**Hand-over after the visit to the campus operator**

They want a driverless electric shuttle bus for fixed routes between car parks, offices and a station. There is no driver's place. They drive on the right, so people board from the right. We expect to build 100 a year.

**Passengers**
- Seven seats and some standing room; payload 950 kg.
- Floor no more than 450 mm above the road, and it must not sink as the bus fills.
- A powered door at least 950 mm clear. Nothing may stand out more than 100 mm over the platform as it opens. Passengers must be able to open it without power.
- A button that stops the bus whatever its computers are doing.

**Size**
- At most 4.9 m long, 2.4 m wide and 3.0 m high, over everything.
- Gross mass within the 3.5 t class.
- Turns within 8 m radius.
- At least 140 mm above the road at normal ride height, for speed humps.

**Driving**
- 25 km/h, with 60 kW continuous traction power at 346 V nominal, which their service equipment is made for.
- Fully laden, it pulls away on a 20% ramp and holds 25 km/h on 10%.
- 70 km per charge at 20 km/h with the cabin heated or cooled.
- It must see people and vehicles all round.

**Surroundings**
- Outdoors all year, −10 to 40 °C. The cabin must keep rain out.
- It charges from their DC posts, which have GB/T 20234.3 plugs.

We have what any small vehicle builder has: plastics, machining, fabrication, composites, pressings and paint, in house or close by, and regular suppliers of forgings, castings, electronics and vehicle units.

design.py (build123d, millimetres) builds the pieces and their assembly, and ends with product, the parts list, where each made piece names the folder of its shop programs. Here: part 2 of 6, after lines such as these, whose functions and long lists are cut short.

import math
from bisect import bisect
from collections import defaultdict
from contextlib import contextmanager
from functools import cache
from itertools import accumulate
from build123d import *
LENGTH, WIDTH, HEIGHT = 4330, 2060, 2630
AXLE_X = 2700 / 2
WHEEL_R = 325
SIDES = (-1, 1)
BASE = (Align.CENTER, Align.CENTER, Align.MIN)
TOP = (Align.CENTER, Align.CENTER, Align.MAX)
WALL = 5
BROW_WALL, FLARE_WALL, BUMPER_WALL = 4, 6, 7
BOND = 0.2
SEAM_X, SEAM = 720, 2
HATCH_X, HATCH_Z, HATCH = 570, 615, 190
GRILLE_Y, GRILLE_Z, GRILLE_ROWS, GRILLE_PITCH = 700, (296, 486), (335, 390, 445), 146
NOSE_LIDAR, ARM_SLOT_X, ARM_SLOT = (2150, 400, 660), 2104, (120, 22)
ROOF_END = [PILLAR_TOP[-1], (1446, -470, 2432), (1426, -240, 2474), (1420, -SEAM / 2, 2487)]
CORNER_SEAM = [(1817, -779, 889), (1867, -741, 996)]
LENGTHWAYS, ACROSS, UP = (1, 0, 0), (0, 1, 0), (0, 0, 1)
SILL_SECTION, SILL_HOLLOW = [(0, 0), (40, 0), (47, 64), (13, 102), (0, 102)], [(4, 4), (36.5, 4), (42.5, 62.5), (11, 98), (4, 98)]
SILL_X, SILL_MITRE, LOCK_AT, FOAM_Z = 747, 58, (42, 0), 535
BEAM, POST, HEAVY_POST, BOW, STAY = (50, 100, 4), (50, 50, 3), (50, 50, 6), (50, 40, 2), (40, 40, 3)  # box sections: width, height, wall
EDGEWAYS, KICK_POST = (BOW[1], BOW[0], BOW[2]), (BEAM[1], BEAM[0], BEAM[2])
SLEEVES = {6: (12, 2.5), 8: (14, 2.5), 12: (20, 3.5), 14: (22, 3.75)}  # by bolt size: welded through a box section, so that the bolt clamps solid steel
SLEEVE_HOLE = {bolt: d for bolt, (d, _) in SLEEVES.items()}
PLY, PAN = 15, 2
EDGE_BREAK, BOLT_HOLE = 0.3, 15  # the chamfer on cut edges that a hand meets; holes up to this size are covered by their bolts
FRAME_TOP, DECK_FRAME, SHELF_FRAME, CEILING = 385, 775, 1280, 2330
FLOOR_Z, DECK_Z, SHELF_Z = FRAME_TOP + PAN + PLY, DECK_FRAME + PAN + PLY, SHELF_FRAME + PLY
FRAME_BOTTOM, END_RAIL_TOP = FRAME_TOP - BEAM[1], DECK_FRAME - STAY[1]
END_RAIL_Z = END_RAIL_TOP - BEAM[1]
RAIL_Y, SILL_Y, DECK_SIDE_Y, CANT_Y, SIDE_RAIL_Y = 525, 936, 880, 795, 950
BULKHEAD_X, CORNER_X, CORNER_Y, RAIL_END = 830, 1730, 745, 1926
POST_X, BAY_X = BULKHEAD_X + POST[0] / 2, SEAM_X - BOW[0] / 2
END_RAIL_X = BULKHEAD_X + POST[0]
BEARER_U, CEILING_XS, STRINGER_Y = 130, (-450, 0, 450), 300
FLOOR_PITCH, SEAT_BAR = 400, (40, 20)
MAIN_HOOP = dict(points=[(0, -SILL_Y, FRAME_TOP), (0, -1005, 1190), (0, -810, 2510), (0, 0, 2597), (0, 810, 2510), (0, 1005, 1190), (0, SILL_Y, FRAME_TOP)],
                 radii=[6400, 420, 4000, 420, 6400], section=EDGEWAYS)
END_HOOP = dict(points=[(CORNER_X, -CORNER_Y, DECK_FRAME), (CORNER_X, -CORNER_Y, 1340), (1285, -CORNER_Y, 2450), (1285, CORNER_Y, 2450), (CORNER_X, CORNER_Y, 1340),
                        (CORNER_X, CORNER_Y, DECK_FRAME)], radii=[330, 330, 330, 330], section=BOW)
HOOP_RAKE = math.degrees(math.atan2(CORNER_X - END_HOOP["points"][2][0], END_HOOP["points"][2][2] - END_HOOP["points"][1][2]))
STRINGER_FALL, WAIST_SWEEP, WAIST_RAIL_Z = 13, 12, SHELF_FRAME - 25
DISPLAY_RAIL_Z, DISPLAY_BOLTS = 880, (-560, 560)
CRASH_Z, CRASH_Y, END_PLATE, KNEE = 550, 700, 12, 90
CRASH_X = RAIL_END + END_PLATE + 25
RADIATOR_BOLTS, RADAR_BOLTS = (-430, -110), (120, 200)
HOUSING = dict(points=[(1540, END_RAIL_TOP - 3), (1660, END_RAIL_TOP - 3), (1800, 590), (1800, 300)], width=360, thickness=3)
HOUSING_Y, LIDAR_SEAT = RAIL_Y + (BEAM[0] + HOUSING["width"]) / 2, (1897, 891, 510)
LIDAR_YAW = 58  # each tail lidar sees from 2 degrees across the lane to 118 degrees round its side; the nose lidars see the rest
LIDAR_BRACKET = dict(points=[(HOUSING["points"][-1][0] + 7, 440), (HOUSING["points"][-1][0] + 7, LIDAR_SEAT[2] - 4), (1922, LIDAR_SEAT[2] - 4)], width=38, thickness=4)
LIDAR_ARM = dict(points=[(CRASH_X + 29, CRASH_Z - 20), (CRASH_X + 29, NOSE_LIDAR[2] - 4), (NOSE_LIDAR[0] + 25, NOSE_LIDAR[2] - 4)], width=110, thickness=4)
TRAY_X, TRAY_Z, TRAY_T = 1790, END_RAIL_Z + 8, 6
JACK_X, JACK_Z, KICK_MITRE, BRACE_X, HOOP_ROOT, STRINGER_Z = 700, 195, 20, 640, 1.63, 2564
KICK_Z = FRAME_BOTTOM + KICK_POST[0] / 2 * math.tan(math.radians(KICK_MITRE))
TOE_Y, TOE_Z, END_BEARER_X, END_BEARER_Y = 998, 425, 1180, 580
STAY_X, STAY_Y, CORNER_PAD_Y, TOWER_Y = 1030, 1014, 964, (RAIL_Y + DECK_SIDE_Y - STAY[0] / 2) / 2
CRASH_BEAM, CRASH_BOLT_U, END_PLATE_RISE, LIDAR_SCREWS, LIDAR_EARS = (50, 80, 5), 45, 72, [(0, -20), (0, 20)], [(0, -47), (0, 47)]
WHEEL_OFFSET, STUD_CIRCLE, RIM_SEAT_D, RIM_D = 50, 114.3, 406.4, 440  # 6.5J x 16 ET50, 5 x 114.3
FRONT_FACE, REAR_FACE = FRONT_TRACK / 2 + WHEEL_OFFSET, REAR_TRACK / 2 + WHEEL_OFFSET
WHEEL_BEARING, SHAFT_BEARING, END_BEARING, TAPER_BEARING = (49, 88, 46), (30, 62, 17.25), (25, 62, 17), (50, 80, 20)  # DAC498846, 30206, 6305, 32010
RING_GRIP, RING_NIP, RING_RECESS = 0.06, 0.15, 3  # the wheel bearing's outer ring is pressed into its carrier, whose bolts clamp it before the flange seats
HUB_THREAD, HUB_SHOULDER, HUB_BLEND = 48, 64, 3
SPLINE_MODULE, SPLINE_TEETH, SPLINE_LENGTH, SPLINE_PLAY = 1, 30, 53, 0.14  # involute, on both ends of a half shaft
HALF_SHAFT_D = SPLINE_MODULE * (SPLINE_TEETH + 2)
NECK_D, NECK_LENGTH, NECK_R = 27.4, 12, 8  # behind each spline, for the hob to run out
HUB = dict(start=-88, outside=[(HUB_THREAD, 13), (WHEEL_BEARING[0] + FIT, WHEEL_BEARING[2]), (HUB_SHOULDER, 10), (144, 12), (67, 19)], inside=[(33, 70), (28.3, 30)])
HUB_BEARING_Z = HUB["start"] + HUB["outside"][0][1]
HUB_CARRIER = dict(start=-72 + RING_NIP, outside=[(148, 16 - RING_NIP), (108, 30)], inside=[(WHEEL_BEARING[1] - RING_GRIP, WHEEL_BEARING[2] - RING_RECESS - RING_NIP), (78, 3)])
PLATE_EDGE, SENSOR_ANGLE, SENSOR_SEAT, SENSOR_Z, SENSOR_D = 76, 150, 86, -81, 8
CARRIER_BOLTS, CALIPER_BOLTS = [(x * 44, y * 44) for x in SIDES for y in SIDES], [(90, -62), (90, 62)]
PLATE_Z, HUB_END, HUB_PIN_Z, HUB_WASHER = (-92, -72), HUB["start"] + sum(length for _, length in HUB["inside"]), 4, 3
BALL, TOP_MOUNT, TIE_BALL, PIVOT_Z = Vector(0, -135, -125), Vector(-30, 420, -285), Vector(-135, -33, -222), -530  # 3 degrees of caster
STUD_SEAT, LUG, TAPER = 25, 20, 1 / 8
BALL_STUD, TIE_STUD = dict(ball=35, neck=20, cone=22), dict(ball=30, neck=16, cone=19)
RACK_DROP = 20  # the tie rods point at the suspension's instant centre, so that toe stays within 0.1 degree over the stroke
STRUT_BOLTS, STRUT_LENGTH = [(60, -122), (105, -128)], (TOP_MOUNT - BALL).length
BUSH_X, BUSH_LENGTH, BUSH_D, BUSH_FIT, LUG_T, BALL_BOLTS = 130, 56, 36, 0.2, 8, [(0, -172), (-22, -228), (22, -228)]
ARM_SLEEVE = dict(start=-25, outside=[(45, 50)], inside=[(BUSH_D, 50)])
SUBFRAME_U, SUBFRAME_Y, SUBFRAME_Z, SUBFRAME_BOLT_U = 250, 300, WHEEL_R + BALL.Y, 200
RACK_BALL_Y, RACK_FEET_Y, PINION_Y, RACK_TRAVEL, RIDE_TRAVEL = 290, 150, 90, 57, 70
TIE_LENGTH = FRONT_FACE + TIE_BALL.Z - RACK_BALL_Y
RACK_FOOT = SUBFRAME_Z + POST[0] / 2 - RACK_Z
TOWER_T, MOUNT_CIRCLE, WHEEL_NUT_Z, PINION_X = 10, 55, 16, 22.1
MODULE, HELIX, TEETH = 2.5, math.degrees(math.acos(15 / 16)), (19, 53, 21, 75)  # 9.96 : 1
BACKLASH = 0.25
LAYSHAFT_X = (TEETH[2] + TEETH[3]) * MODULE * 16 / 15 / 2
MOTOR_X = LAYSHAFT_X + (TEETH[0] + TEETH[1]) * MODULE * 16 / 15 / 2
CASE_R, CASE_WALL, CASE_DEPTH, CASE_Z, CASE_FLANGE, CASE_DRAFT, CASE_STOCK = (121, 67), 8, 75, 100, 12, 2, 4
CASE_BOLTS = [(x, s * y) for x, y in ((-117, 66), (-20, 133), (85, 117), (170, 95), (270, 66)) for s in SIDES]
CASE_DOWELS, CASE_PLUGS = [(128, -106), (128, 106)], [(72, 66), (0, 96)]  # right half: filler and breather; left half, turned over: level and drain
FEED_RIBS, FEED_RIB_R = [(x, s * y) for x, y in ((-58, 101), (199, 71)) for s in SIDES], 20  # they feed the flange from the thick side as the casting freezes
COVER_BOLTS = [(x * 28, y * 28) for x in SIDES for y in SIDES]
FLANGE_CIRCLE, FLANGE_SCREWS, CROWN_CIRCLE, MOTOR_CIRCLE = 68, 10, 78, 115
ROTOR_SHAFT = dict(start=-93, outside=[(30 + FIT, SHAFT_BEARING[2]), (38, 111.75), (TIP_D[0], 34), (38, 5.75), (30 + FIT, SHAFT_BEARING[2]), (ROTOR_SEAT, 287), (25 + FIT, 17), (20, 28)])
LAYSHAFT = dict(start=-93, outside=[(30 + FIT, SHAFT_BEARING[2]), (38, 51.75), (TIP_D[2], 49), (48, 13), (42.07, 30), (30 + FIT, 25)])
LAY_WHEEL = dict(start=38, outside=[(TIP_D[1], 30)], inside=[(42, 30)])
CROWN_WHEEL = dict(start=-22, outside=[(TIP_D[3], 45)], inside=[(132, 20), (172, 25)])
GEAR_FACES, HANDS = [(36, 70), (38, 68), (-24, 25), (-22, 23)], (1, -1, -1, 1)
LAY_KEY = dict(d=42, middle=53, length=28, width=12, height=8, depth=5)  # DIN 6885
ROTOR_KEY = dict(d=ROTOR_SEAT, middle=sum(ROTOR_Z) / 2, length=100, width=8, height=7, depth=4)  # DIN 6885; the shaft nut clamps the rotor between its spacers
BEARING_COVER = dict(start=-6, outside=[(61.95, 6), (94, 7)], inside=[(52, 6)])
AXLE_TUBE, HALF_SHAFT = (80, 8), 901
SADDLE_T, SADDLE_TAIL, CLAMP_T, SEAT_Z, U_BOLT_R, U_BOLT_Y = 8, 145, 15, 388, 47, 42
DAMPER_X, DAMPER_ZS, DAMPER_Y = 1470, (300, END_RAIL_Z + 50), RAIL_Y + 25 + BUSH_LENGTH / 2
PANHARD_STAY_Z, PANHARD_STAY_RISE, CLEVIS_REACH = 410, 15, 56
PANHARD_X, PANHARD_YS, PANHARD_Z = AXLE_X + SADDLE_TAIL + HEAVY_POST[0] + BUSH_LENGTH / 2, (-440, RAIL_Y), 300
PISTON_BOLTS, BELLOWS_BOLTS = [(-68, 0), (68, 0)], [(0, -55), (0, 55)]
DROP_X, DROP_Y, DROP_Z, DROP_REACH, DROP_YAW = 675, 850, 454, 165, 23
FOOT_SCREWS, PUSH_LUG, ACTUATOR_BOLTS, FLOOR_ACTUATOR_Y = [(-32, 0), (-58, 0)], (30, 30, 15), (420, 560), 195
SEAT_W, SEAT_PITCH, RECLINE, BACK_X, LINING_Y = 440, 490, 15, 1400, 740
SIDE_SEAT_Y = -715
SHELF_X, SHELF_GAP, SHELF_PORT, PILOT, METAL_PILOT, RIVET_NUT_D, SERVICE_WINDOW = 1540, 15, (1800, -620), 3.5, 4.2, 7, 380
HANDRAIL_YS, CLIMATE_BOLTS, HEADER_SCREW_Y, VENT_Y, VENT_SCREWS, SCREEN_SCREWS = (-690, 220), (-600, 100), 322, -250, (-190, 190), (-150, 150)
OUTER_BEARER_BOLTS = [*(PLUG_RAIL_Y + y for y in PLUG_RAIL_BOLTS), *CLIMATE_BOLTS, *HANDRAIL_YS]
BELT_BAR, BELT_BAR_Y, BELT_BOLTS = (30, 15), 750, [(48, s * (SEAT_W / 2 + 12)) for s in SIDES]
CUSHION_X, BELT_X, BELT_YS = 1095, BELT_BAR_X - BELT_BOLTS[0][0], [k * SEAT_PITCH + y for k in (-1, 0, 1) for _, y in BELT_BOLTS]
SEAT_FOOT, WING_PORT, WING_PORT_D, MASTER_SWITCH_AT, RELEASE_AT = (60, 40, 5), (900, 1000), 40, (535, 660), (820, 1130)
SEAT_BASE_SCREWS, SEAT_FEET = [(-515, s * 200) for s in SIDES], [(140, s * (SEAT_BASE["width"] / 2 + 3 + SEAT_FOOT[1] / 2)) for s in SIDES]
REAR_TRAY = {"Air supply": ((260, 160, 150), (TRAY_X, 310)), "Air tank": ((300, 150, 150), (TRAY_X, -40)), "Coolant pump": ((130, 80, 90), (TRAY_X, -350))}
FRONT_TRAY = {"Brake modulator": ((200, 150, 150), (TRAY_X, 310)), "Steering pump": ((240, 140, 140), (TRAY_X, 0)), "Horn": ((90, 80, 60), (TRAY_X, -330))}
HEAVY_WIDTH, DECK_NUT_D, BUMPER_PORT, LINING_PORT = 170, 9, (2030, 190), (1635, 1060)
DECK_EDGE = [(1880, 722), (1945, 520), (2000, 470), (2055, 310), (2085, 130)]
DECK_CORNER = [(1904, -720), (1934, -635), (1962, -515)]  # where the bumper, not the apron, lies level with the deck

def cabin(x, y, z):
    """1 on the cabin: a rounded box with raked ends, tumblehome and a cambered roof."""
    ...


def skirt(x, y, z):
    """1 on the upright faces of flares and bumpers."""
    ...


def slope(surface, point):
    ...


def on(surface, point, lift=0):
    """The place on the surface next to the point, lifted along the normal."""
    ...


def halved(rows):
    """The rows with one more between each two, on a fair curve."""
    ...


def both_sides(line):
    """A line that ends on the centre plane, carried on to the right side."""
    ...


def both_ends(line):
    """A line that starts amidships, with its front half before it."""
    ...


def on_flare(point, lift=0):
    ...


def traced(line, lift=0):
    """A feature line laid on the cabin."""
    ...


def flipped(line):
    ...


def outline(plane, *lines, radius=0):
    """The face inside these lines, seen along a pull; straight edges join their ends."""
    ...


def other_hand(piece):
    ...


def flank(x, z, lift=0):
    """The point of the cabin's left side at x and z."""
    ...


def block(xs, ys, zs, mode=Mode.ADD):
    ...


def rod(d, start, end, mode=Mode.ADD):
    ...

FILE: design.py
def holes(d, places, plane=Plane.XY, span=(-3000, 3000)):
    for u, v in places:
        rod(d, *(plane.from_local_coords((u, v, w)) for w in span), Mode.SUBTRACT)


def circle_of(radius, count, first=0):
    return [(radius * math.cos(a), radius * math.sin(a)) for a in (math.radians(first + 360 * k / count) for k in range(count))]


def shape(*points, mode=Mode.ADD):
    turning = sum(a[0] * b[1] - a[1] * b[0] for a, b in zip(points, points[1:] + points[:1]))
    Polygon(*(points if turning > 0 else points[::-1]), align=None, mode=mode)


def section_of(sizes):
    """(w, h, wall) a box section, (d, wall) a tube, (d,) a rod."""
    with BuildSketch(mode=Mode.PRIVATE) as sketch:
        if len(sizes) == 3:
            w, h, wall = sizes
            RectangleRounded(w, h, 2 * wall)
            RectangleRounded(w - 2 * wall, h - 2 * wall, wall, mode=Mode.SUBTRACT)
        else:
            Circle(sizes[0] / 2)
            if sizes[1:]:
                Circle(sizes[0] / 2 - sizes[1], mode=Mode.SUBTRACT)
    return sketch.sketch


def sawn(section, length, mitres=(0, 0)):
    with BuildPart() as part:
        extrude(section_of(section), amount=length + 100, both=True)
        for z, mitre, keep in zip((0, length), mitres, (Keep.TOP, Keep.BOTTOM)):
            split(bisect_by=Plane((0, 0, z), z_dir=(-math.tan(math.radians(mitre)), 0, 1)), keep=keep)
    return part.part


def runs(points, radii):
    """Each corner of a bent path: where its arc begins, its middle, where it ends, and its angle."""
    for a, b, c, radius in zip(*(map(Vector, points[k:]) for k in range(3)), radii):
        u, v = (b - a).normalized(), (c - b).normalized()
        half = math.radians(u.get_angle(v)) / 2
        yield b - u * radius * math.tan(half), b + (v - u).normalized() * radius * (1 / math.cos(half) - 1), b + v * radius * math.tan(half), u.get_angle(v)


def path_of(points, radii):
    edges, here = [], Vector(points[0])
    for start, middle, end, _ in runs(points, radii):
        edges += [Edge.make_line(here, start)] if (start - here).length > 0.01 else []
        edges.append(Edge.make_three_point_arc(start, middle, end))
        here = end
    return Wire([*edges, Edge.make_line(here, points[-1])])


def bent(points, radii, section):
    a, b, c = map(Vector, points[:3])
    heading = (b - a).normalized()
    with BuildPart() as part:
        sweep(Plane(a, (c - b) - heading * heading.dot(c - b), heading) * section_of(section), path_of(points, radii))
    return part.part


def fold_radii(points, thickness):
    """The radius of the drawn side at each corner; the inside radius is one and a half thicknesses."""
    turns = [(b[0] - a[0]) * (c[1] - b[1]) - (b[1] - a[1]) * (c[0] - b[0]) for a, b, c in zip(points, points[1:], points[2:])]
    return [thickness * (2.5 if turn > 0 else 1.5) for turn in turns]


def folded(points, width, thickness):
    """Sheet folded along y. The points run along one side in XZ, with the metal on their left."""
    side = path_of(points, fold_radii(points, thickness))
    with BuildPart() as part:
        start, way = Vector(points[0]), (Vector(points[1]) - Vector(points[0])).normalized()
        left = Vector(-way.Y, way.X)
        with BuildSketch(Plane(Plane.XZ.location * Plane(start + left * thickness / 2, left, way).location)):
            Rectangle(thickness, width)
        sweep(path=Plane.XZ * side)
    return part.part


def contour(start, steps, sense, lead=0.5):
    """(radius, z) along a stepped outside (sense 1) or bore (-1), with a lead-in on each edge."""
    points, z = [], start
    radii = [None, *(d / 2 for d, _ in steps), None]
    for before, r, after, (_, length) in zip(radii, radii[1:], radii[2:], steps):
        proud = [other is None or (r - other) * sense > 2 * lead for other in (before, after)]
        points += [(r - sense * lead, z), (r, z + lead)] if proud[0] else [(r, z)]
        z += length
        points += [(r, z - lead), (r - sense * lead, z)] if proud[1] else [(r, z)]
    return points


def turned(start, outside, inside=(), lead=0.5):
    out = contour(start, outside, 1, lead)
    bore = contour(start, inside, -1, lead) if inside else [(0, start)]
    if bore[-1][1] < out[-1][1] - 1e-6:
        bore = (contour(start, [*inside, (0, 1)], -1, lead)[:-4] + [(0, bore[-1][1])] if inside else bore) + [(0, out[-1][1])]
    return revolved(*out, *bore[::-1])


def revolved(*points):
    with BuildPart() as part:
        with BuildSketch(Plane.XZ):
            shape(*points)
        revolve(axis=Axis.Z)
    return part.part


def ring(bore, d, low, high):
    return revolved((bore / 2, low), (d / 2, low), (d / 2, high), (bore / 2, high))


def plate(width, height, thickness, *drilled):
    """A rectangular plate with rows of holes: (diameter, places)."""
    with BuildPart() as part:
        with BuildSketch():
            RectangleRounded(width, height, 4)
        extrude(amount=thickness)
        for d, places in drilled:
            holes(d, places)
    return part.part


def deburred(blank):
    """Breaks the outline and the ports of a flat sheet, on both sides."""
    with BuildPart() as part:
        add(blank)
        wires = [wire for side in part.faces().filter_by(Axis.Z) for wire in side.wires() if wire.length > math.pi * BOLT_HOLE]
        chamfer([edge for wire in wires for edge in wire.edges()], EDGE_BREAK)
    return part.part


def drilled(blank, *rows):
    with BuildPart() as part:
        add(blank)
        for row in rows:
            holes(*row)
    return part.part


# ---------------------------------------------------------------- standard parts
ACROSS_FLATS = {5: 8, 6: 10, 8: 13, 10: 16, 12: 18, 14: 21, 16: 24}
HEAD_HEIGHT, NUT_HEIGHT = {6: 4, 8: 5.3, 10: 6.4, 12: 7.5, 14: 8.8}, {5: 4.7, 6: 5.2, 8: 6.8, 10: 8.4, 12: 10.8, 14: 12.8, 16: 14.8}
CAP_HEAD = {3: (5.5, 2.5), 4: (7, 3), 5: (8.5, 4), 6: (10, 5), 8: (13, 6), 10: (16, 8), 12: (18, 10)}


def hexagon(flats, low, high, mode=Mode.ADD):
    with BuildSketch(Plane.XY.offset(low), mode=Mode.PRIVATE) as sketch:
        RegularPolygon(flats / 2, 6, major_radius=False)
    extrude(sketch.sketch, amount=high - low, mode=mode)


def make_bolt(d, length):
    with BuildPart() as part:
        hexagon(ACROSS_FLATS[d], 0, HEAD_HEIGHT[d])
        Cylinder(d / 2, length, align=TOP)
    return part.part


def make_screw(d, length):
    with BuildPart() as part:
        Cylinder(CAP_HEAD[d][0] / 2, d, align=BASE)
        hexagon(CAP_HEAD[d][1], 0.45 * d, d, Mode.SUBTRACT)
        Cylinder(d / 2, length, align=TOP)
    return part.part


def make_nut(d):
    with BuildPart() as part:
        hexagon(ACROSS_FLATS[d], 0, NUT_HEIGHT[d])
        Cylinder(0.46 * ACROSS_FLATS[d], NUT_HEIGHT[d] + 0.3 * d, align=BASE)
        Hole(d / 2)
    return part.part


def make_rivet_nut():
    return ring(5, RIVET_NUT_D, -12, 0)


def make_deck_nut():
    return ring(6, DECK_NUT_D, -14, 0)


def make_tapping_screw():
    return revolved((0, -16), (0.5, -16), (2.4, -12.2), (2.4, 0), (4.55, 0), (4.55, 2.3), (3, 3.4), (0, 3.4))


def inner_ring(bore, d, width):
    return turned(0, [((3 * bore + d) / 4, width)], [(bore, width)])


def outer_ring(bore, d, width, race=None):
    """With the balls or rollers and the seals, which stand back from the faces."""
    a, b = (race or (3 * bore + d) / 4) / 2 + 0.02, (bore + 3 * d) / 8
    return revolved((a, 1), (b, 1), (b, 0), *contour(0, [(d, width)], 1), (b, width), (b, width - 1), (a, width - 1))


# ---------------------------------------------------------------- cage
def make_floor_rail():
    return sawn(BEAM, 2 * BULKHEAD_X)


def make_cross_beam():
    return sawn(BEAM, 2 * SILL_Y + BEAM[0])


def floor_holes(*ends):
    """For the side seat and the lower door actuators."""
    seat = [(y, SIDE_SEAT_Y - x) for x, y in SEAT_BASE_SCREWS + SEAT_FEET if math.copysign(1, y) in ends]
    return (11, seat), (6.6, [(t * DROP_X, FLOOR_ACTUATOR_Y + y) for t in ends for y in ACTUATOR_BOLTS])


def make_floor_pan():
    return plate(2 * BULKHEAD_X - 6, 2 * SILL_Y - BEAM[0], PAN, *floor_holes(*SIDES))


def make_floor_bearer():
    return sawn(STAY, 2 * RAIL_Y - BEAM[0])


def make_seat_bar():
    """Under the floor, from bearer to bearer: the side seat and its belt are anchored in it."""
    spots = [(0, y - STAY[0] / 2) for _, y in (SEAT_BASE_SCREWS[1], SEAT_FEET[1])]
    return drilled(flat_bar(SEAT_BAR, FLOOR_PITCH - STAY[0]), (10, spots, Plane.XZ))


def make_outrigger():
    return sawn(STAY, SILL_Y - RAIL_Y - BEAM[0])


def make_post():
    return sawn(POST, END_RAIL_TOP - FRAME_TOP)


def make_end_rail():
    return drilled(sawn(BEAM, RAIL_END - END_RAIL_X), (SLEEVE_HOLE[14], [(0, AXLE_X - END_RAIL_X + s * SUBFRAME_BOLT_U) for s in SIDES], Plane.XZ),
                   (SLEEVE_HOLE[14], [(0, DAMPER_X - END_RAIL_X)], Plane.YZ))


def make_kick_post():
    """Carries the end rail's bending moment down to the floor rail."""
    return sawn(KICK_POST, END_RAIL_Z - KICK_Z, (KICK_MITRE, 0))


def make_subframe_sleeve():
    return sawn(SLEEVES[14], BEAM[1])


def make_eye_sleeve():
    return sawn(SLEEVES[14], BEAM[0])


def make_crash_sleeve():
    return sawn(SLEEVES[12], CRASH_BEAM[0])


def make_rack_sleeve():
    return sawn(SLEEVES[12], STAY[1])


def make_cooler_sleeve():
    return sawn(SLEEVES[8], CRASH_BEAM[1])


def make_display_sleeve():
    return sawn(SLEEVES[8], BOW[1])


def make_ceiling_sleeve():
    return sawn(SLEEVES[6], STAY[1])


def make_belt_bar():
    return drilled(flat_bar(BELT_BAR, 2 * BELT_BAR_Y), (10, [(0, BELT_BAR_Y + y) for y in BELT_YS], Plane.XZ))


def make_toe_stay():
    return sawn(STAY, TOE_Y - DECK_SIDE_Y - POST[0] / 2)


def make_earth_stud():
    return turned(0, [(16, 6), (8, 12)])


def make_deck_beam():
    return sawn(BOW, 2 * DECK_SIDE_Y + POST[0])


def make_deck_end_beam():
    return sawn(BOW, 2 * CORNER_PAD_Y)


def make_deck_side():
    return sawn(STAY, CORNER_X - BOW[0] / 2 - END_RAIL_X)


def make_deck_bearer():
    return sawn(STAY, 2 * DECK_SIDE_Y - STAY[0])


def make_flare_stay():
    return sawn(STAY, STAY_Y - DECK_SIDE_Y - STAY[0] / 2)


def make_main_hoop():
    return bent(**MAIN_HOOP)


def make_end_hoop():
    return bent(**END_HOOP)


def make_roof_rail():
    return sawn(STAY, 2 * BAY_X)


def make_ceiling_bearer():
    rows = (SLEEVE_HOLE[6], [*OUTER_BEARER_BOLTS, *ACTUATOR_BOLTS]), (RIVET_NUT_D, [HEADER_SCREW_Y, *(VENT_Y + y for y in VENT_SCREWS)])
    return drilled(sawn(STAY, 2 * CANT_Y - STAY[0]), *((d, [(0, y + CANT_Y - STAY[0] / 2) for y in places], Plane.XZ) for d, places in rows))


def make_end_bearer():
    return drilled(sawn(STAY, 2 * END_BEARER_Y), (RIVET_NUT_D, [(0, END_BEARER_Y + y) for y in SCREEN_SCREWS], Plane.XZ))


def make_bearer_drop():
    (x, z), fall = stringer_end(), math.radians(STRINGER_FALL)
    return sawn(STAY, z + (x - END_BEARER_X) * math.tan(fall) - STAY[0] / 2 / math.cos(fall) - CEILING - STAY[1], (0, -STRINGER_FALL))


def stringer_end():
    """Where an end stringer meets the raked face of the end hoop."""
    x, _, z = END_HOOP["points"][2]
    return x - BOW[0] / 2 * math.cos(math.radians(HOOP_RAKE)), z - BOW[0] / 2 * math.sin(math.radians(HOOP_RAKE))


def make_end_stringer():
    return sawn(STAY, (stringer_end()[0] - SEAM_X - BOW[0] / 2) / math.cos(math.radians(STRINGER_FALL)) - 0.05, (-STRINGER_FALL, -STRINGER_FALL - HOOP_RAKE))


def make_waist_rail():
    return sawn(EDGEWAYS, (CORNER_X - SEAM_X - BOW[0]) / math.cos(math.radians(WAIST_SWEEP)), (-WAIST_SWEEP, -WAIST_SWEEP))


def make_waist_beam():
    return sawn(POST, 2 * CORNER_Y - BOW[1])


def make_side_rail():
    return drilled(sawn(BOW, 2 * BAY_X), (SLEEVE_HOLE[8], [(0, BAY_X + x) for x in DISPLAY_BOLTS], Plane.XZ))


def make_side_brace():
    return sawn(STAY, (DISPLAY_RAIL_Z - BOW[1] / 2 - FRAME_TOP) * math.sqrt(2), (45, 45))


def make_jack_post():
    return sawn(BEAM, FRAME_BOTTOM - JACK_Z)


def make_jack_foot():
    return plate(110, 56, 5)


def make_end_plate():
    return plate(130, 230, END_PLATE, (13.5, [(s * CRASH_BOLT_U, -END_PLATE_RISE) for s in SIDES]))


def make_crash_knee():
    """Leads a push on the crash beam, and a pull on the tow eye, up into the end rail."""
    return sawn(HEAVY_POST, KNEE * math.sqrt(2), (45, -45))


def make_crash_beam():
    return drilled(sawn(CRASH_BEAM, 2 * CRASH_Y), (SLEEVE_HOLE[12], [(0, CRASH_Y + s * RAIL_Y + t * CRASH_BOLT_U) for s in SIDES for t in SIDES], Plane.YZ),
                   (SLEEVE_HOLE[8], [(0, CRASH_Y + y) for y in RADIATOR_BOLTS + RADAR_BOLTS], Plane.XZ))


def make_tow_post():
    return sawn(HEAVY_POST, CRASH_Z - CRASH_BEAM[1] / 2 - GRILLE_ROWS[0] - 5)


def make_tow_eye():
    with BuildPart() as part:
        with BuildSketch():
            SlotCenterPoint((105, 0), (210, 0), 70)
        extrude(amount=10)
        holes(32, [(212, 0)])
    return part.part


def make_wheel_housing():
    with BuildPart() as part:
        add(folded(**HOUSING))
        rims = [*part.faces().filter_by(Axis.Y), part.faces().sort_by(Axis.X)[0], part.faces().sort_by(Axis.Z)[0]]
        chamfer([edge for edge in part.edges() if any(edge in rim.edges() for rim in rims)], EDGE_BREAK)
    return part.part


def make_lidar_bracket():
    """Drilled for either side."""
    spots = [(Pos(LIDAR_SEAT[0], 0) * Rot(0, 0, s * LIDAR_YAW) * Pos(*spot)).position for s in SIDES for spot in LIDAR_SCREWS]
    return drilled(folded(**LIDAR_BRACKET), (5.5, [(p.X, p.Y) for p in spots]))


def make_lidar_arm():
    """Reaches from the crash beam through the bumper, and holds a nose lidar in the open."""
    return drilled(folded(**LIDAR_ARM), (5, [(NOSE_LIDAR[0], y) for _, y in LIDAR_EARS]))


def make_strut_tower():
    u, v = TOP_MOUNT.X, FRONT_FACE + TOP_MOUNT.Z - TOWER_Y
    return plate(2 * BEARER_U - STAY[0], DECK_SIDE_Y - 20 - RAIL_Y, TOWER_T, (50, [(u, v)]), (11, [(x + u, y + v) for x, y in circle_of(MOUNT_CIRCLE, 3, 90)]))


def make_spring_plate():
    return plate(170, 170, SADDLE_T, (11, BELLOWS_BOLTS), (20, [(45, s * 45) for s in SIDES]))


def make_leaf_hanger():
    with BuildPart() as part:
        with BuildSketch() as sketch:
            shape((-35, -30), (35, -30), (70, 150), (-70, 150))
            fillet(sketch.vertices(), 12)
            Circle(14.5 / 2, mode=Mode.SUBTRACT)
        extrude(amount=5)
    return part.part


def make_panhard_hanger():
    return drilled(sawn(POST, END_RAIL_Z - PANHARD_Z + 30), (SLEEVE_HOLE[14], [(0, 30)], Plane.YZ))


def make_panhard_stay():
    return sawn(STAY, (2 * RAIL_Y - BEAM[0]) / math.cos(math.radians(PANHARD_STAY_RISE)), (PANHARD_STAY_RISE, PANHARD_STAY_RISE))


def feet(size, place):
    """The screw holes of a bought unit, which stands with its length across the shuttle: four on a heavy unit, else two."""
    return [(place[0] + s * (size[1] / 2 - 15), place[1] + t * (size[0] / 2 + 14)) for s in SIDES for t in SIDES if s == t or size[1] >= HEAVY_WIDTH]


def sorted_units(units):
    """The heavy units of a bay, which are bolted to the steel pan, and the light ones."""
    return [{name: unit for name, unit in units.items() if (unit[0][1] >= HEAVY_WIDTH) == heavy} for heavy in (True, False)]


def all_feet(units):
    return [hole for size, *places in units.values() for place in places for hole in feet(size, place)]


def tray(units):
    return plate(200, 2 * RAIL_Y - BEAM[0], TRAY_T, (6, [(x - TRAY_X, y) for x, y in all_feet(units)]))


def make_front_tray():
    return tray(FRONT_TRAY)


def make_rear_tray():
    return tray(REAR_TRAY)


def make_bulkhead():
    """The front of a bench, with wings that close the wheel wells."""
    edge = [(-flank(BULKHEAD_X, z).Y - 22, z) for z in (FRAME_TOP, 600, 900, 1100, WAIST_RAIL_Z - 27)]
    half = [(LINING_Y, DECK_Z), (LINING_Y, edge[-1][1]), *edge[::-1]]
    with BuildPart() as part:
        with BuildSketch():
            shape(*half, *[(-y, z) for y, z in half[::-1]])
        extrude(amount=PAN)
        holes(WING_PORT_D, [(s * WING_PORT[0], WING_PORT[1]) for s in SIDES])
    return part.part


# ---------------------------------------------------------------- sills, hatch and adhesive beds
def make_sill():
    with BuildPart() as part:
        with BuildSketch():
            shape(*SILL_SECTION)
            shape(*SILL_HOLLOW, mode=Mode.SUBTRACT)
        extrude(amount=900, both=True)
        for s in SIDES:
            split(bisect_by=Plane((0, 0, s * SILL_X), z_dir=(-math.tan(math.radians(SILL_MITRE)), 0, s)), keep=Keep.BOTTOM)
    return part.part


def make_hatch():
    with BuildPart() as part:
        with BuildSketch():
            RectangleRounded(HATCH, HATCH, 12)
        extrude(amount=-WALL)
        holes(19, [LOCK_AT])
    return part.part


def hinge_leaf(side, knuckles):
    seat = -WALL - (0.1 if side > 0 else 0.35)
    with BuildPart() as part:
        block((side * 3.2, side * 24), (-30, 30), (-WALL - 1.8, seat))
        for a, b in knuckles:
            rod(5.6, (0, a, 0), (0, b, 0))
            block((side * 1.4, side * 2.75), (a, b), (-WALL - 1.8, 0))
            block((side * 1.4, side * 4), (a, b), (-WALL - 1.8, seat))
        rod(3 if side < 0 else 3.1, (0, -30, 0), (0, 30, 0), Mode.ADD if side < 0 else Mode.SUBTRACT)
    return part.part


def make_fixed_hinge_leaf():
    return hinge_leaf(-1, [(-30, -15), (15, 30)])


def make_moving_hinge_leaf():
    return hinge_leaf(1, [(-14.9, 14.9)])


def make_lock_barrel():
    return turned(-14, [(18.8, 14), (40, 3)], [(14, 17)])


def make_lock_plug():
    with BuildPart() as part:
        rod(13.9, (0, 0, -14.05), (0, 0, 3))
        block((-3.5, 3.5), (-3.5, 3.5), (-15.9, -14))
        block((-1, 1), (-4, 4), (-4, 3), Mode.SUBTRACT)
        holes(5, [(0, 0)], span=(-16, -7))
    return part.part


def make_lock_cam():
    with BuildPart() as part:
        block((-9, 50), (-9, 9), (-16, -14.05))
        block((48, 50), (-9, 9), (-16, -WALL - 0.7))
        block((48, 68), (-9, 9), (-WALL - 2.7, -WALL - 0.7))
        block((-3.55, 3.55), (-3.55, 3.55), (-17, -14), Mode.SUBTRACT)
    return part.part

def hoop_bed(first, last, lift):
    """Adhesive between a stretch of the main hoop and the skin."""
    path = path_of(MAIN_HOOP["points"], MAIN_HOOP["radii"])
    spots = [first + (last - first) * k / 30 for k in range(31)]
    tube = [path @ t + Vector(0, 0, HOOP_ROOT) + Vector(LENGTHWAYS).cross(path % t) * (MAIN_HOOP["section"][0] / 2 - 0.3) for t in spots]
    skin = [on(cabin, p + Vector(SEAM_X, 0, 0), lift + 0.4) for p in tube]
    with BuildPart() as part:
        with BuildSketch(Plane.YZ):
            add(outline(Plane.YZ, tube, skin[::-1]))
        extrude(amount=16, both=True)
    return part.part


@cache
def make_side_bed():
    return hoop_bed(0.01, 0.35, -WALL)


def make_roof_bed():
    return hoop_bed(0.41, 0.59, BOND)


def shelf_edge(lift):
    return [on(cabin, (x, y, SHELF_Z - PLY / 2), lift) for x, y in halved([(760, -995), (1100, -980), (1420, -935), (1680, -850), (1880, -715), (2020, -520), (2100, -270), (2121, 0)])]


def make_shelf_bead():
    with BuildPart() as part:
        with BuildSketch(Plane.XY.offset(SHELF_Z - PLY / 2)):
            add(outline(Plane.XY, both_sides(shelf_edge(-WALL + 0.5)), both_sides(shelf_edge(-SHELF_GAP - 0.5))[::-1]))
        extrude(amount=4, both=True)
    return part.part


def make_deck_bead():
    """Seals the deck's edge to apron and bumper."""
    z = DECK_Z - PLY / 2
    corner_, skin = [(x, y, z) for x, y in DECK_CORNER], [on(cabin, (x + 20, -y - 25, z), 0.5 - WALL) for x, y in DECK_EDGE[2:]]
    edge = [(x - 0.5, -y, z) for x, y in DECK_EDGE]
    with BuildPart() as part:
        with BuildSketch(Plane.XY.offset(z)):
            add(outline(Plane.XY, corner_, skin + flipped(skin), flipped(corner_), *([p] for p in (edge + flipped(edge))[::-1])))
        extrude(amount=4, both=True)
    return part.part


def bed_between(plane, inner, outer, half_width):
    """Adhesive between two lines that lie in a plane, in that plane's own frame."""
    with BuildPart() as part:
        with BuildSketch():
            add(outline(plane, inner, outer[::-1]))
        extrude(amount=half_width, both=True)
    return part.part


def plane_on_cabin(a, b):
    """The plane through two points that stands square on the skin."""
    return Plane(a, b - a, (b - a).cross(slope(cabin, (a + b) / 2)))


def along_skin(plane, points, lift):
    """The points, moved within the plane on to a layer of the skin."""
    for _ in range(4):
        points = [on(cabin, p, lift).project_to_plane(plane) for p in points]
    return points


def hoop_corner():
    """Points up the outer corner of the end hoop's left leg."""
    (x, y, z), rake = END_HOOP["points"][1], math.radians(HOOP_RAKE)
    out = BOW[0] / 2 - 1.5
    return [Vector(x - run * math.sin(rake) + out * math.cos(rake), y - BOW[1] / 2 + 1.5, z + run * math.cos(rake) + out * math.sin(rake)) for run in range(100, 601, 100)]


def make_pillar_bed():
    """Bonds a corner pillar, and with it the end pane's frame, to the end hoop."""
    tube = hoop_corner()
    plane = plane_on_cabin(tube[0], tube[-1])
    return bed_between(plane, tube, along_skin(plane, tube, BOND + 0.3), 10)


def corner_seam():
    return [on(cabin, p) for p in CORNER_SEAM]


def make_seam_bead():
    """Sealant behind the gap between quarter panel and apron."""
    a, b = corner_seam()
    plane, line = plane_on_cabin(a, b), [a + (b - a) * k / 4 for k in range(5)]
    return bed_between(plane, along_skin(plane, line, -WALL - 4), along_skin(plane, line, 0.3 - WALL), 16)


def make_flare_pad():
    with BuildPart() as part:
        Box(40, 40, 10, align=BASE)
    return part.part


def make_corner_pad():
    with BuildPart() as part:
        with BuildSketch():
            shape((-25, 0), (5, 0), (5, 15), (-25, 26))
        extrude(amount=20, both=True)
    return part.part


def make_ridge_bead():
    """Sealant in the groove between the roof's halves, spread into a strip that laps both from below; it stops at hoops and brows."""
    ridge = halved(halved(both_ends([(0, 0, HEIGHT), (720, 0, 2604), (ROOF_END[-1][0], 0, ROOF_END[-1][2])])))
    layer = lambda low, high: Plane.XZ * outline(Plane.XZ, traced(ridge, low), traced(ridge[::-1], high))
    with BuildPart() as part:
        extrude(layer(-WALL, BOND + 0.1), amount=20, both=True)
        for x in (s * x for s in SIDES for x in (SEAM_X, ROOF_END[-1][0])):
            block((x - 16, x + 16), (-20, 20), (0, HEIGHT), Mode.SUBTRACT)
        extrude(layer(0, 4.5), amount=2.5, both=True)
    return part.part


def foam_block(*ys):
    face = [on_flare(on(skirt, (2140, y, FOAM_Z)), 1.5 - BUMPER_WALL) for y in ys]
    with BuildPart() as part:
        with BuildSketch():
            add(outline(Plane.XY, face, *([(CRASH_X + CRASH_BEAM[0] / 2, y, 0)] for y in (ys[-1], ys[0]))))
        extrude(amount=25)
    return part.part


def make_bumper_foam():
    return foam_block(135, 215, 295)


def make_corner_foam():
    return foam_block(600, 650, CRASH_Y)


# ---------------------------------------------------------------- wheels and brakes
def make_tyre():
    """215/60R16C at its rolling radius."""
    seat = RIM_SEAT_D / 2
    wall, lining = [(221, 82.5), (245, 101), (272, 107.5), (300, 103), (318, 92), (324, 72)], [(313, 62), (303, 86), (272, 99), (240, 87), (seat, 66)]
    other = lambda line: [(r, -z) for r, z in line[::-1]]
    with BuildPart() as part:
        with BuildSketch(Plane.XZ):
            with BuildLine():
                for line in (wall, lining, other(wall), other(lining)):
                    Spline(*line)
                ThreePointArc(wall[-1], (WHEEL_R, 0), other(wall)[0])
                Line(lining[0], other(lining)[-1])
                Polyline(lining[-1], (seat, 82.5), wall[0])
                Polyline(*other([lining[-1], (seat, 82.5), wall[0]]))
            make_face()
            with Locations([(WHEEL_R, z) for z in (-54, -19, 19, 54)]):
                Rectangle(15, 9, mode=Mode.SUBTRACT)
        revolve(axis=Axis.Z)
    return part.part


def make_wheel():
    """Ten spokes in five pairs."""
    seat, rim, out, back = RIM_SEAT_D / 2, RIM_D / 2, 82.5 - WHEEL_OFFSET, -82.5 - WHEEL_OFFSET
    with BuildPart() as part:
        add(revolved((33.6, 0), (78, 0), (95, 14), (190, 26), (197, 22), (197, 9), (182, -5), (182, -40), (197, -62), (197, back - 4),
                     (212, back - 11), (rim, back - 11), (rim, back), (seat, back),
                     (seat, -60), (188, -38), (188, -8), (seat, 6), (seat, out), (rim, out), (rim, out + 11), (213, out + 13), (206, out + 7), (150, 47), (82, 42),
                     (36, 33), (26, 33), (26, 14), (33.6, 14)))
        with BuildSketch(Plane.XY.offset(10)):
            for first, window in ((0, [(98, -9), (150, -26), (193, -36), (197, 0), (193, 34), (150, 31), (98, 9)]),
                                  (36, [(91, -6), (140, -20), (190, -48), (197, 0), (193, 36), (140, 28), (91, 8)])):
                with BuildSketch(mode=Mode.PRIVATE) as one:
                    shape(*window)
                    fillet(one.vertices(), 6)
                with PolarLocations(0, 5, first):
                    add(one.sketch)
        extrude(amount=60, mode=Mode.SUBTRACT)
        holes(15, circle_of(STUD_CIRCLE / 2, 5))
        holes(33, circle_of(STUD_CIRCLE / 2, 5), span=(WHEEL_NUT_Z, 60))
    return part.part


def make_wheel_cap():
    return turned(14, [(52, 20)])


def make_wheel_stud():
    return turned(-24, [(22, 5), (14.53, 12), (14, 41)])


def make_wheel_nut():
    with BuildPart() as part:
        hexagon(21, 0, 20)
        Cylinder(12.5, 3, align=BASE)
        Hole(7)
    return part.part


def spline_flanks(inside):
    """The flanks of a half shaft's spline, or of the bore that takes it, one after the other."""
    pitch, pressure = SPLINE_MODULE * SPLINE_TEETH / 2, math.radians(20)
    involute = lambda a: math.tan(a) - a
    half = lambda r: math.pi / SPLINE_TEETH / 2 + involute(pressure) - involute(math.acos(min(pitch * math.cos(pressure) / r, 1)))
    rises = ((-0.85, 0), (-0.2, 0), (0.5, 0), (1.2, 0)) if inside else ((-1.25, 0.25), (-0.85, 0), (-0.2, 0), (0.5, 0), (1.1, 0))
    flank = [(pitch + rise, half(pitch + rise) + (flare - SPLINE_PLAY / 2 * (not inside)) / pitch) for rise, flare in rises]
    return [[(r * math.cos(turn + s * a), r * math.sin(turn + s * a)) for r, a in flank[::-s]]
            for turn in (2 * math.pi * k / SPLINE_TEETH for k in range(SPLINE_TEETH)) for s in SIDES]


def spline(low, high, inside):
    flanks = [[(x, y, low) for x, y in line] for line in spline_flanks(inside)]
    edges = [edge for line, after in zip(flanks, flanks[1:] + flanks[:1]) for edge in (Edge.make_spline(line), Edge.make_line(line[-1], after[0]))]
    return Solid.extrude(Face(Wire(edges)), (0, 0, high - low))


def make_hub():
    relief, (minor, length) = HUB["inside"]
    with BuildPart() as part:
        add(turned(**HUB | {"inside": [relief, (minor - 2, length)]}))
        shoulder = HUB_BEARING_Z + WHEEL_BEARING[2]
        fillet(part.edges().filter_by(GeomType.CIRCLE).filter_by_position(Axis.Z, shoulder - 0.1, shoulder + 0.1).sort_by(SortBy.RADIUS)[0], HUB_BLEND)
        add(spline(HUB_END - length - 1, HUB_END + 1, True), mode=Mode.SUBTRACT)
        holes(14.5, circle_of(STUD_CIRCLE / 2, 5))
        holes(6, [(0, HUB_PIN_Z)], Plane.XZ)
    return part.part


def make_wheel_bearing_inner():
    bore, _, width = WHEEL_BEARING
    return revolved(*contour(0, [(HUB_SHOULDER, width)], 1), *contour(0, [(bore, width)], -1, HUB_BLEND + 0.2)[::-1])


def make_wheel_bearing_outer():
    return outer_ring(*WHEEL_BEARING, race=HUB_SHOULDER)


def sensor_seat(hand=1):
    return Rot(0, 0, hand * SENSOR_ANGLE) * Pos(SENSOR_SEAT, 0, SENSOR_Z) * Rot(0, 90, 0)


def make_wheel_sensor():
    """Its tip lies beside the speed ring in the bearing's inboard seal."""
    return turned(-50, [(SENSOR_D, 50), (14, 18)])


def make_hub_carrier():
    return drilled(turned(**HUB_CARRIER), (12, CARRIER_BOLTS))


def ring_nut(bore, d, height):
    with BuildPart() as part:
        add(ring(bore, d, -height, -1))
        add(ring(bore, (bore + d) / 2, -1, 0))
        with PolarLocations(d / 2, 4):
            Box(5, 5, 30, mode=Mode.SUBTRACT)
    return part.part


def make_hub_nut():
    return ring_nut(HUB_THREAD, 68, 10)


def make_hub_washer():
    return ring(HUB_THREAD + 0.1, 60, -HUB_WASHER, 0)


def make_hub_pin():
    return turned(-30, [(6, 60)], [(3.6, 60)], lead=0.4)


def make_brake_disc():
    return drilled(revolved((33.6, 0), (82, 0), (82, -26), (148, -26), (148, -50), (75, -50), (75, -7), (33.6, -7)), (15.5, circle_of(STUD_CIRCLE / 2, 5)))


def caliper(parking):
    with BuildPart() as part:
        with BuildSketch(Plane.XY.offset(PLATE_Z[1])):
            Circle(170)
            shape((92, -50), (170, -90), (170, 90), (92, 50), mode=Mode.INTERSECT)
        extrude(amount=70)
        rod(300, (0, 0, -50.3), (0, 0, -25.7), Mode.SUBTRACT)
        rod(58, (136, 0, -115), (136, 0, PLATE_Z[1]))
        for x, y in CALIPER_BOLTS:
            rod(30, (x, y, PLATE_Z[1]), (x, y, -55))
        holes(12, CALIPER_BOLTS, span=(-80, -54))
        if parking:
            block((108, 158), (-40, 40), (-160, -115))
    return part.part


def make_front_caliper():
    return caliper(False)


def make_rear_caliper():
    return caliper(True)


def hub_plate(*lobes, stock=0):
    """The plate that carries the hub and the caliper; its recess centres the wheel bearing."""
    with BuildPart() as part:
        with BuildSketch(Plane.XY.offset(PLATE_Z[0])) as sketch:
            shape((104, -PLATE_EDGE), (104, PLATE_EDGE), *lobes)
            fillet(sketch.vertices(), 10)
        extrude(amount=PLATE_Z[1] - PLATE_Z[0] + stock)
    return part.part


def sensor_edge():
    """The flat of a hub plate that the wheel sensor seats on."""
    return [tuple((sensor_seat() * Pos(0, v)).position)[:2] for v in (-21, 21)]


def hub_plate_holes():
    holes(72, [(0, 0)], span=(PLATE_Z[0] - 1, 0))
    holes(WHEEL_BEARING[1], [(0, 0)], span=(PLATE_Z[1] - RING_RECESS, 0))
    holes(SENSOR_D, [(0, 0)], Plane(sensor_seat()), (-SENSOR_SEAT, 1))
    holes(13, CARRIER_BOLTS + CALIPER_BOLTS, span=(PLATE_Z[0] - 1, 0))


# ---------------------------------------------------------------- front suspension and steering
def knuckle_casting(stock=0):
    low, arm = BALL.Y + STUD_SEAT, TIE_BALL.Y + STUD_SEAT
    with BuildPart() as part:
        add(hub_plate((40, PLATE_EDGE), (22, 128), (-22, 128), (-40, PLATE_EDGE), *sensor_edge(), (-160, 18), (-160, -14), (-86, -20), (-66, -62), (-34, low - 5),
                      (34, low - 5), (52, -PLATE_EDGE), stock=stock))
        block((-12, 12), (44, 123), (-146, PLATE_Z[0]))
        for y, x, z, root in ((low, 0, BALL.Z, (-25, 25)), (arm, TIE_BALL.X, TIE_BALL.Z, (-156, -90))):
            with BuildSketch(Plane.XZ.offset(-y)):
                shape((root[0], PLATE_Z[0]), (root[1], PLATE_Z[0]), (x + 20, z), (x - 20, z))
                with Locations((x, z)):
                    Circle(20)
            extrude(amount=-LUG)
    return part.part


@cache
def make_right_knuckle():
    with BuildPart() as part:
        add(knuckle_casting())
        hub_plate_holes()
        holes(12.5, STRUT_BOLTS, Plane.YZ, (-13, 13))
        for ball, stud in ((BALL, BALL_STUD), (TIE_BALL, TIE_STUD)):
            with Locations(Plane(ball + Vector(0, STUD_SEAT, 0), z_dir=ACROSS)):
                Cone(stud["cone"] / 2, (stud["cone"] - TAPER * LUG) / 2, LUG, align=BASE, mode=Mode.SUBTRACT)
    return part.part


def make_left_knuckle():
    return other_hand(make_right_knuckle())


def make_ball_stud(ball, neck, cone):
    """Its 1 : 8 taper seats in the knuckle; a key in its tip holds it while the nut runs on."""
    seated, tip = STUD_SEAT + LUG - 2, STUD_SEAT + LUG + 22
    with BuildPart() as part:
        Sphere(ball / 2)
        add(revolved((0, 0), (neck / 2, 0), (neck / 2, STUD_SEAT - 8), (cone / 2, STUD_SEAT), ((cone - TAPER * (LUG - 2)) / 2, seated), (8, seated), (8, tip), (0, tip)))
        hexagon(6, tip - 6, tip, Mode.SUBTRACT)
    return part.part


def socket(centre, up, ball=TIE_STUD["ball"]):
    """A sealed seat round a ball."""
    centre, up = Vector(centre), Vector(up)
    rod(ball + 14, centre - up * (ball / 2 + 4), centre + up * 8)
    with Locations(Plane(centre, z_dir=up)):
        Sphere(ball / 2 + 0.05, mode=Mode.SUBTRACT)


def make_ball_joint():
    with BuildPart() as part:
        with BuildSketch(Plane.XZ.offset(5 - BALL.Y)):
            shape((-18, BALL.Z), (18, BALL.Z), (42, -246), (-42, -246))
        extrude(amount=10)
        socket(BALL, ACROSS, BALL_STUD["ball"])
        holes(12.5, BALL_BOLTS, Plane.XZ)
    return part.part


def lower_arm_blank():
    root = PIVOT_Z + ARM_SLEEVE["outside"][0][0] / 2
    half = [(26, BALL.Z - 28), (46, -225), (BUSH_X + 22, root + 40), (BUSH_X + 22, root), (BUSH_X - 22, root), (BUSH_X - 40, root + 40), (12, -350)]
    with BuildPart() as part:
        with BuildSketch():
            shape(*half, *[(-x, y) for x, y in half[::-1]])
        extrude(amount=10)
        holes(12.5, BALL_BOLTS)
    return part.part


def make_lower_arm():
    return deburred(lower_arm_blank())


def make_bush_sleeve():
    return turned(**ARM_SLEEVE)


def make_bush():
    return turned(-BUSH_LENGTH / 2, [(26, 3), (BUSH_D + BUSH_FIT, BUSH_LENGTH - 6), (26, 3)], [(14.1, BUSH_LENGTH)])


def along_strut(s):
    return BALL + (TOP_MOUNT - BALL).normalized() * s


def make_right_strut_body():
    with BuildPart() as part:
        for s in SIDES:
            block((s * 12.05, s * 17), (42, 125), (-186, -104))
        block((-17, 17), (42, 125), (-186, -152))
        rod(50, along_strut(165), along_strut(345))
        rod(96, along_strut(340), along_strut(455))
        rod(22.1, along_strut(215), along_strut(460), Mode.SUBTRACT)
        holes(12.5, STRUT_BOLTS, Plane.YZ)
    return part.part


def make_left_strut_body():
    return other_hand(make_right_strut_body())


def make_strut_bellows():
    with BuildPart() as part:
        add(revolved((0, 300), (11, 300), (11, 530), (52, 530), (50, 400), (59, 396), (65, 410), (65, 530), (55, 543), (11, 543), (11, STRUT_LENGTH), (0, STRUT_LENGTH)))
        with Locations((0, 0, STRUT_LENGTH)):
            Sphere(20)
    return part.part


def make_strut_mount():
    top = DECK_FRAME - TOWER_T - WHEEL_R - TOP_MOUNT.Y
    with BuildPart() as part:
        add(revolved((0, -6), (30, -6), (42, top - 6), (68, top - 6), (68, top), (24.5, top), (24.5, top + 8), (0, top + 8)))
        Sphere(20.05, mode=Mode.SUBTRACT)
        for x, y in circle_of(MOUNT_CIRCLE, 3, 90):
            rod(10, (x, y, top), (x, y, top + 24))
    return part.part


def make_subframe_cross_tube():
    return sawn(HEAVY_POST, 2 * RAIL_Y + POST[0])


def make_subframe_side_tube():
    return sawn(HEAVY_POST, 2 * SUBFRAME_U - POST[0])


def make_subframe_upright():
    return sawn(HEAVY_POST, END_RAIL_Z - SADDLE_T - SUBFRAME_Z - POST[0] / 2)


def make_subframe_pad():
    return plate(120, 60, SADDLE_T, (15.5, [(SUBFRAME_BOLT_U - SUBFRAME_U + 25, 0)]))


def make_rack_bearer():
    half = SUBFRAME_Y - POST[0] / 2
    return drilled(sawn(STAY, 2 * half), (SLEEVE_HOLE[12], [(0, half + s * RACK_FEET_Y) for s in SIDES], Plane.XZ))


def make_arm_lug():
    reach = FRONT_FACE + PIVOT_Z - SUBFRAME_Y - POST[0] / 2
    with BuildPart() as part:
        with BuildSketch():
            Rectangle(reach, 42, align=(Align.MAX, Align.CENTER))
            Circle(21)
            Circle(14.5 / 2, mode=Mode.SUBTRACT)
        extrude(amount=LUG_T)
    return part.part


def make_rack_housing():
    drop = RACK_FOOT
    folds = [(32 + 4 * (k % 2), 205 + 12 * k) for k in range(12)]
    with BuildPart() as part:
        rod(56, (0, -195, 0), (0, 195, 0))
        rod(56, (PINION_X, PINION_Y, -28), (PINION_X, PINION_Y, 80))
        for s in SIDES:
            block((-20, 20), (s * RACK_FEET_Y - 20, s * RACK_FEET_Y + 20), (drop, 0))
            add(Rot(-90 * s, 0, 0) * revolved((20, 190), (28, 190), *folds, *[(r - 3, z) for r, z in folds[::-1]], (20, 194)))
        rod(28.1, (0, -200, 0), (0, 200, 0), Mode.SUBTRACT)
        holes(16.1, [(PINION_X, PINION_Y)], span=(-20, 80))
        holes(12, [(0, s * RACK_FEET_Y) for s in SIDES], span=(drop, drop + 19))
    return part.part


def make_rack_bar():
    with BuildPart() as part:
        rod(28, (0, -RACK_BALL_Y, 0), (0, RACK_BALL_Y, 0))
        for s in SIDES:
            socket((0, s * RACK_BALL_Y, 0), (0, s, 0))
    return part.part


def make_tie_rod():
    end = Vector(0, TIE_LENGTH, RACK_DROP)
    with BuildPart() as part:
        Sphere(TIE_STUD["ball"] / 2, rotation=(90, 0, 0))
        rod(14, (0, 0, 0), end)
        rod(22, *(end - end.normalized() * back for back in (110, 35)))
        socket(end, UP)
    return part.part


def make_steering_pinion():
    return turned(-20, [(16, 160)])


def make_steering_servo():
    with BuildPart() as part:
        add(turned(80, [(70, 12), (120, 58)], [(16.1, 60)]))
        rod(50, (-50, 30, 122), (-50, -80, 122))
        rod(88, (-50, -80, 122), (-50, -230, 122))
        block((-75, -25), (-200, -150), (150, 180))
    return part.part


# ---------------------------------------------------------------- drive axle
def tooth_gaps(stage):
    """What the hob takes out of gear number stage: involute, 20 degrees, helical."""
    count, (low, high), slant = TEETH[stage], GEAR_FACES[stage], math.radians(HELIX)
    pitch, pressure = count * MODULE / math.cos(slant) / 2, math.atan(math.tan(math.radians(20)) / math.cos(slant))
    base, root = pitch * math.cos(pressure), pitch - 1.25 * MODULE
    involute = lambda a: math.tan(a) - a
    half = lambda r: math.pi / count / 2 - BACKLASH / pitch / 2 + involute(pressure) - involute(math.acos(min(base / r, 1)))
    flank = [(root + rise, (half(root + 1) * (root + 1) + flare) / (root + rise)) for rise, flare in ((0, 0.6 + 2 / count), (0.3, 0.23 + 2 / count))]
    flank += [(r, half(r)) for r in (root + 1 + (2.25 * MODULE - 0.7) * k / 4 for k in range(5))]
    twist = HANDS[stage] * math.tan(slant) / pitch
    at = lambda r, a: (r * math.cos(a + twist * (low - 1 - (low + high) / 2)), r * math.sin(a + twist * (low - 1 - (low + high) / 2)), low - 1)
    flanks = [[at(r, 2 * math.pi * k / count + s * a) for r, a in flank[::-s]] for k in range(count) for s in SIDES]
    edges = [edge for line, after in zip(flanks, flanks[1:] + flanks[:1]) for edge in (Edge.make_spline(line), Edge.make_line(line[-1], after[0]))]
    teeth = Solid.extrude_linear_with_rotation(Face(Wire(edges)), (0, 0, low - 1), (0, 0, high - low + 2), math.degrees(twist * (high - low + 2)))
    return Solid.make_cylinder(pitch + 10, high - low + 1, Plane.XY.offset(low - 0.5)) - teeth


def key(d, middle, length, width, height, depth):
    with BuildPart() as part:
        with BuildSketch(Plane.YZ.offset(d / 2 - depth)):
            with Locations((0, middle)):
                SlotOverall(length, width, rotation=90)
        extrude(amount=height)
    return part.part


def make_lay_key():
    return key(**LAY_KEY)


def make_rotor_key():
    return key(**ROTOR_KEY)


def make_shaft_bearing_inner():
    return inner_ring(*SHAFT_BEARING)


def make_shaft_bearing_outer():
    return outer_ring(*SHAFT_BEARING)


def make_end_bearing_inner():
    return inner_ring(*END_BEARING)


def make_end_bearing_outer():
    return outer_ring(*END_BEARING)


def make_shim():
    """Picked from a set, to preload the taper bearings."""
    return ring(63, 79.9, 0, 1)


def make_shaft_shim():
    return ring(50, 61.9, 0, 1)


def make_oil_plug():
    with BuildPart() as part:
        add(turned(-14, [(12, 14), (18, 2)], lead=0.4))
        hexagon(13, 2, 9)
    return part.part


def make_resolver_socket():
    return turned(-12, [(8, 12), (12, 16)])


def make_taper_bearing_inner():
    return inner_ring(*TAPER_BEARING)


def make_taper_bearing_outer():
    return outer_ring(*TAPER_BEARING)


def lip_seal(bore, d, width):
    return revolved((bore / 2, 0), (bore / 2 + 3, 0), (bore / 2 + 3, width - 2), (d / 2 - 2, width - 2), (d / 2 - 2, 0), (d / 2, 0), (d / 2, width), (bore / 2 + 1, width))


def make_motor_seal():
    return lip_seal(38, 52, 7)


def make_axle_seal():
    return lip_seal(50, 70, 10)


def make_resolver_rotor():
    return turned(0, [(37, 16)], [(20, 16)])


def make_resolver_stator():
    return turned(0, [(61.96, 12)], [(38, 12)])


def make_breather():
    return turned(-14, [(12, 14), (18, 14), (22, 6)])


def make_dowel():
    return turned(0, [(6, 20)], lead=0.6)


def make_rotor_shaft():
    with BuildPart() as part:
        add(turned(**ROTOR_SHAFT))
        add([tooth_gaps(0), key(**ROTOR_KEY)], mode=Mode.SUBTRACT)
    return part.part


def make_layshaft():
    with BuildPart() as part:
        add(turned(**LAYSHAFT))
        add([tooth_gaps(2), key(**LAY_KEY)], mode=Mode.SUBTRACT)
    return part.part


def make_lay_wheel():
    with BuildPart() as part:
        add(turned(**LAY_WHEEL))
        add(tooth_gaps(1), mode=Mode.SUBTRACT)
        block((0, LAY_KEY["d"] / 2 + 3.3), (-LAY_KEY["width"] / 2, LAY_KEY["width"] / 2), (0, 100), Mode.SUBTRACT)
    return part.part


def make_crown_wheel():
    with BuildPart() as part:
        add(turned(**CROWN_WHEEL))
        add(tooth_gaps(3), mode=Mode.SUBTRACT)
        holes(10, circle_of(CROWN_CIRCLE, 8))
    return part.part


def make_differential():
    return drilled(turned(-107, [(50, 32), (57, 3), (131.95, 38), (176, 12), (131.95, 52), (100, 6), (70, 36), (57, 3), (50, 32)],
                          [(38, 37), (50.1, 50), (10, 40), (50.1, 50), (38, 37)]), (11, circle_of(CROWN_CIRCLE, 8)))


def make_side_gear():
    with BuildPart() as part:
        rod(50, (0, 0, 20.05), (0, 0, 69.95))
        add(spline(24, 100, True), mode=Mode.SUBTRACT)
    return part.part


def make_half_shaft():
    neck = SPLINE_LENGTH + NECK_LENGTH / 2
    with BuildPart() as part:
        Cylinder(HALF_SHAFT_D / 2, HALF_SHAFT, align=BASE)
        with BuildSketch(Plane.XZ), Locations(*((NECK_D / 2 + NECK_R, z) for z in (neck, HALF_SHAFT - neck))):
            SlotCenterToCenter(NECK_LENGTH, 2 * NECK_R, rotation=90)
        revolve(axis=Axis.Z, mode=Mode.SUBTRACT)
        for z in (0, HALF_SHAFT - SPLINE_LENGTH):
            add(Solid.make_cylinder(HALF_SHAFT_D, SPLINE_LENGTH, Plane.XY.offset(z)) - spline(z - 1, z + SPLINE_LENGTH + 1, False), mode=Mode.SUBTRACT)
        holes(6.6, [(0, HALF_SHAFT - HUB_END + HUB_PIN_Z)], Plane.XZ)
    return part.part


def case_outline(grow, z):
    a, b = (r + grow for r in CASE_R)
    lean = (a - b) / MOTOR_X
    with BuildSketch(Plane.XY.offset(z), mode=Mode.PRIVATE) as sketch:
        with BuildLine():
            (p, q), (r, s) = ([(x + radius * lean, side * radius * math.sqrt(1 - lean ** 2)) for side in SIDES] for x, radius in ((0, a), (MOTOR_X, b)))
            ThreePointArc(q, (-a, 0), p)
            Line(p, r)
            ThreePointArc(r, (MOTOR_X + b, 0), s)
            Line(s, q)
        make_face()
    return sketch.sketch


def case_room(stock=0):
    with BuildPart() as part:
        extrude(case_outline(stock * math.tan(math.radians(CASE_DRAFT)) - CASE_WALL, -stock), amount=CASE_DEPTH + stock, taper=CASE_DRAFT)
        fillet(part.edges().group_by(Axis.Z)[-1], 4)
    return part.part


def case_body(stock=0):
    height = CASE_Z + CASE_STOCK
    with BuildPart() as part:
        extrude(case_outline(0, 0), amount=height, taper=CASE_DRAFT)
        with Locations(*FEED_RIBS):
            Cone(FEED_RIB_R, FEED_RIB_R - height * math.tan(math.radians(CASE_DRAFT)), height, align=BASE)
        fillet(part.edges(Select.NEW).filter_by(lambda edge: edge.bounding_box().size.Z > height / 2), CASE_WALL / 2)
        fillet(part.edges().group_by(Axis.Z)[-1], 12)
        extrude(case_outline(23 + stock * math.tan(math.radians(CASE_DRAFT)), -stock), amount=CASE_FLANGE + stock, taper=CASE_DRAFT)
        if not stock:
            split(bisect_by=Plane.XY.offset(CASE_Z), keep=Keep.BOTTOM)
    return part.part


def flange_screws():
    return circle_of(FLANGE_CIRCLE, FLANGE_SCREWS, 180 / FLANGE_SCREWS)


def make_gear_case():
    covers = [(x + u, v) for x in (LAYSHAFT_X, MOTOR_X) for u, v in COVER_BOLTS]
    return drilled(case_body() - case_room(), (80, [(0, 0)]), (62, [(LAYSHAFT_X, 0), (MOTOR_X, 0)]), (9, CASE_BOLTS), (6, CASE_DOWELS), (8, covers),
                   (12, flange_screws() + CASE_PLUGS))


def make_bearing_cover():
    return drilled(turned(**BEARING_COVER), (9, COVER_BOLTS))
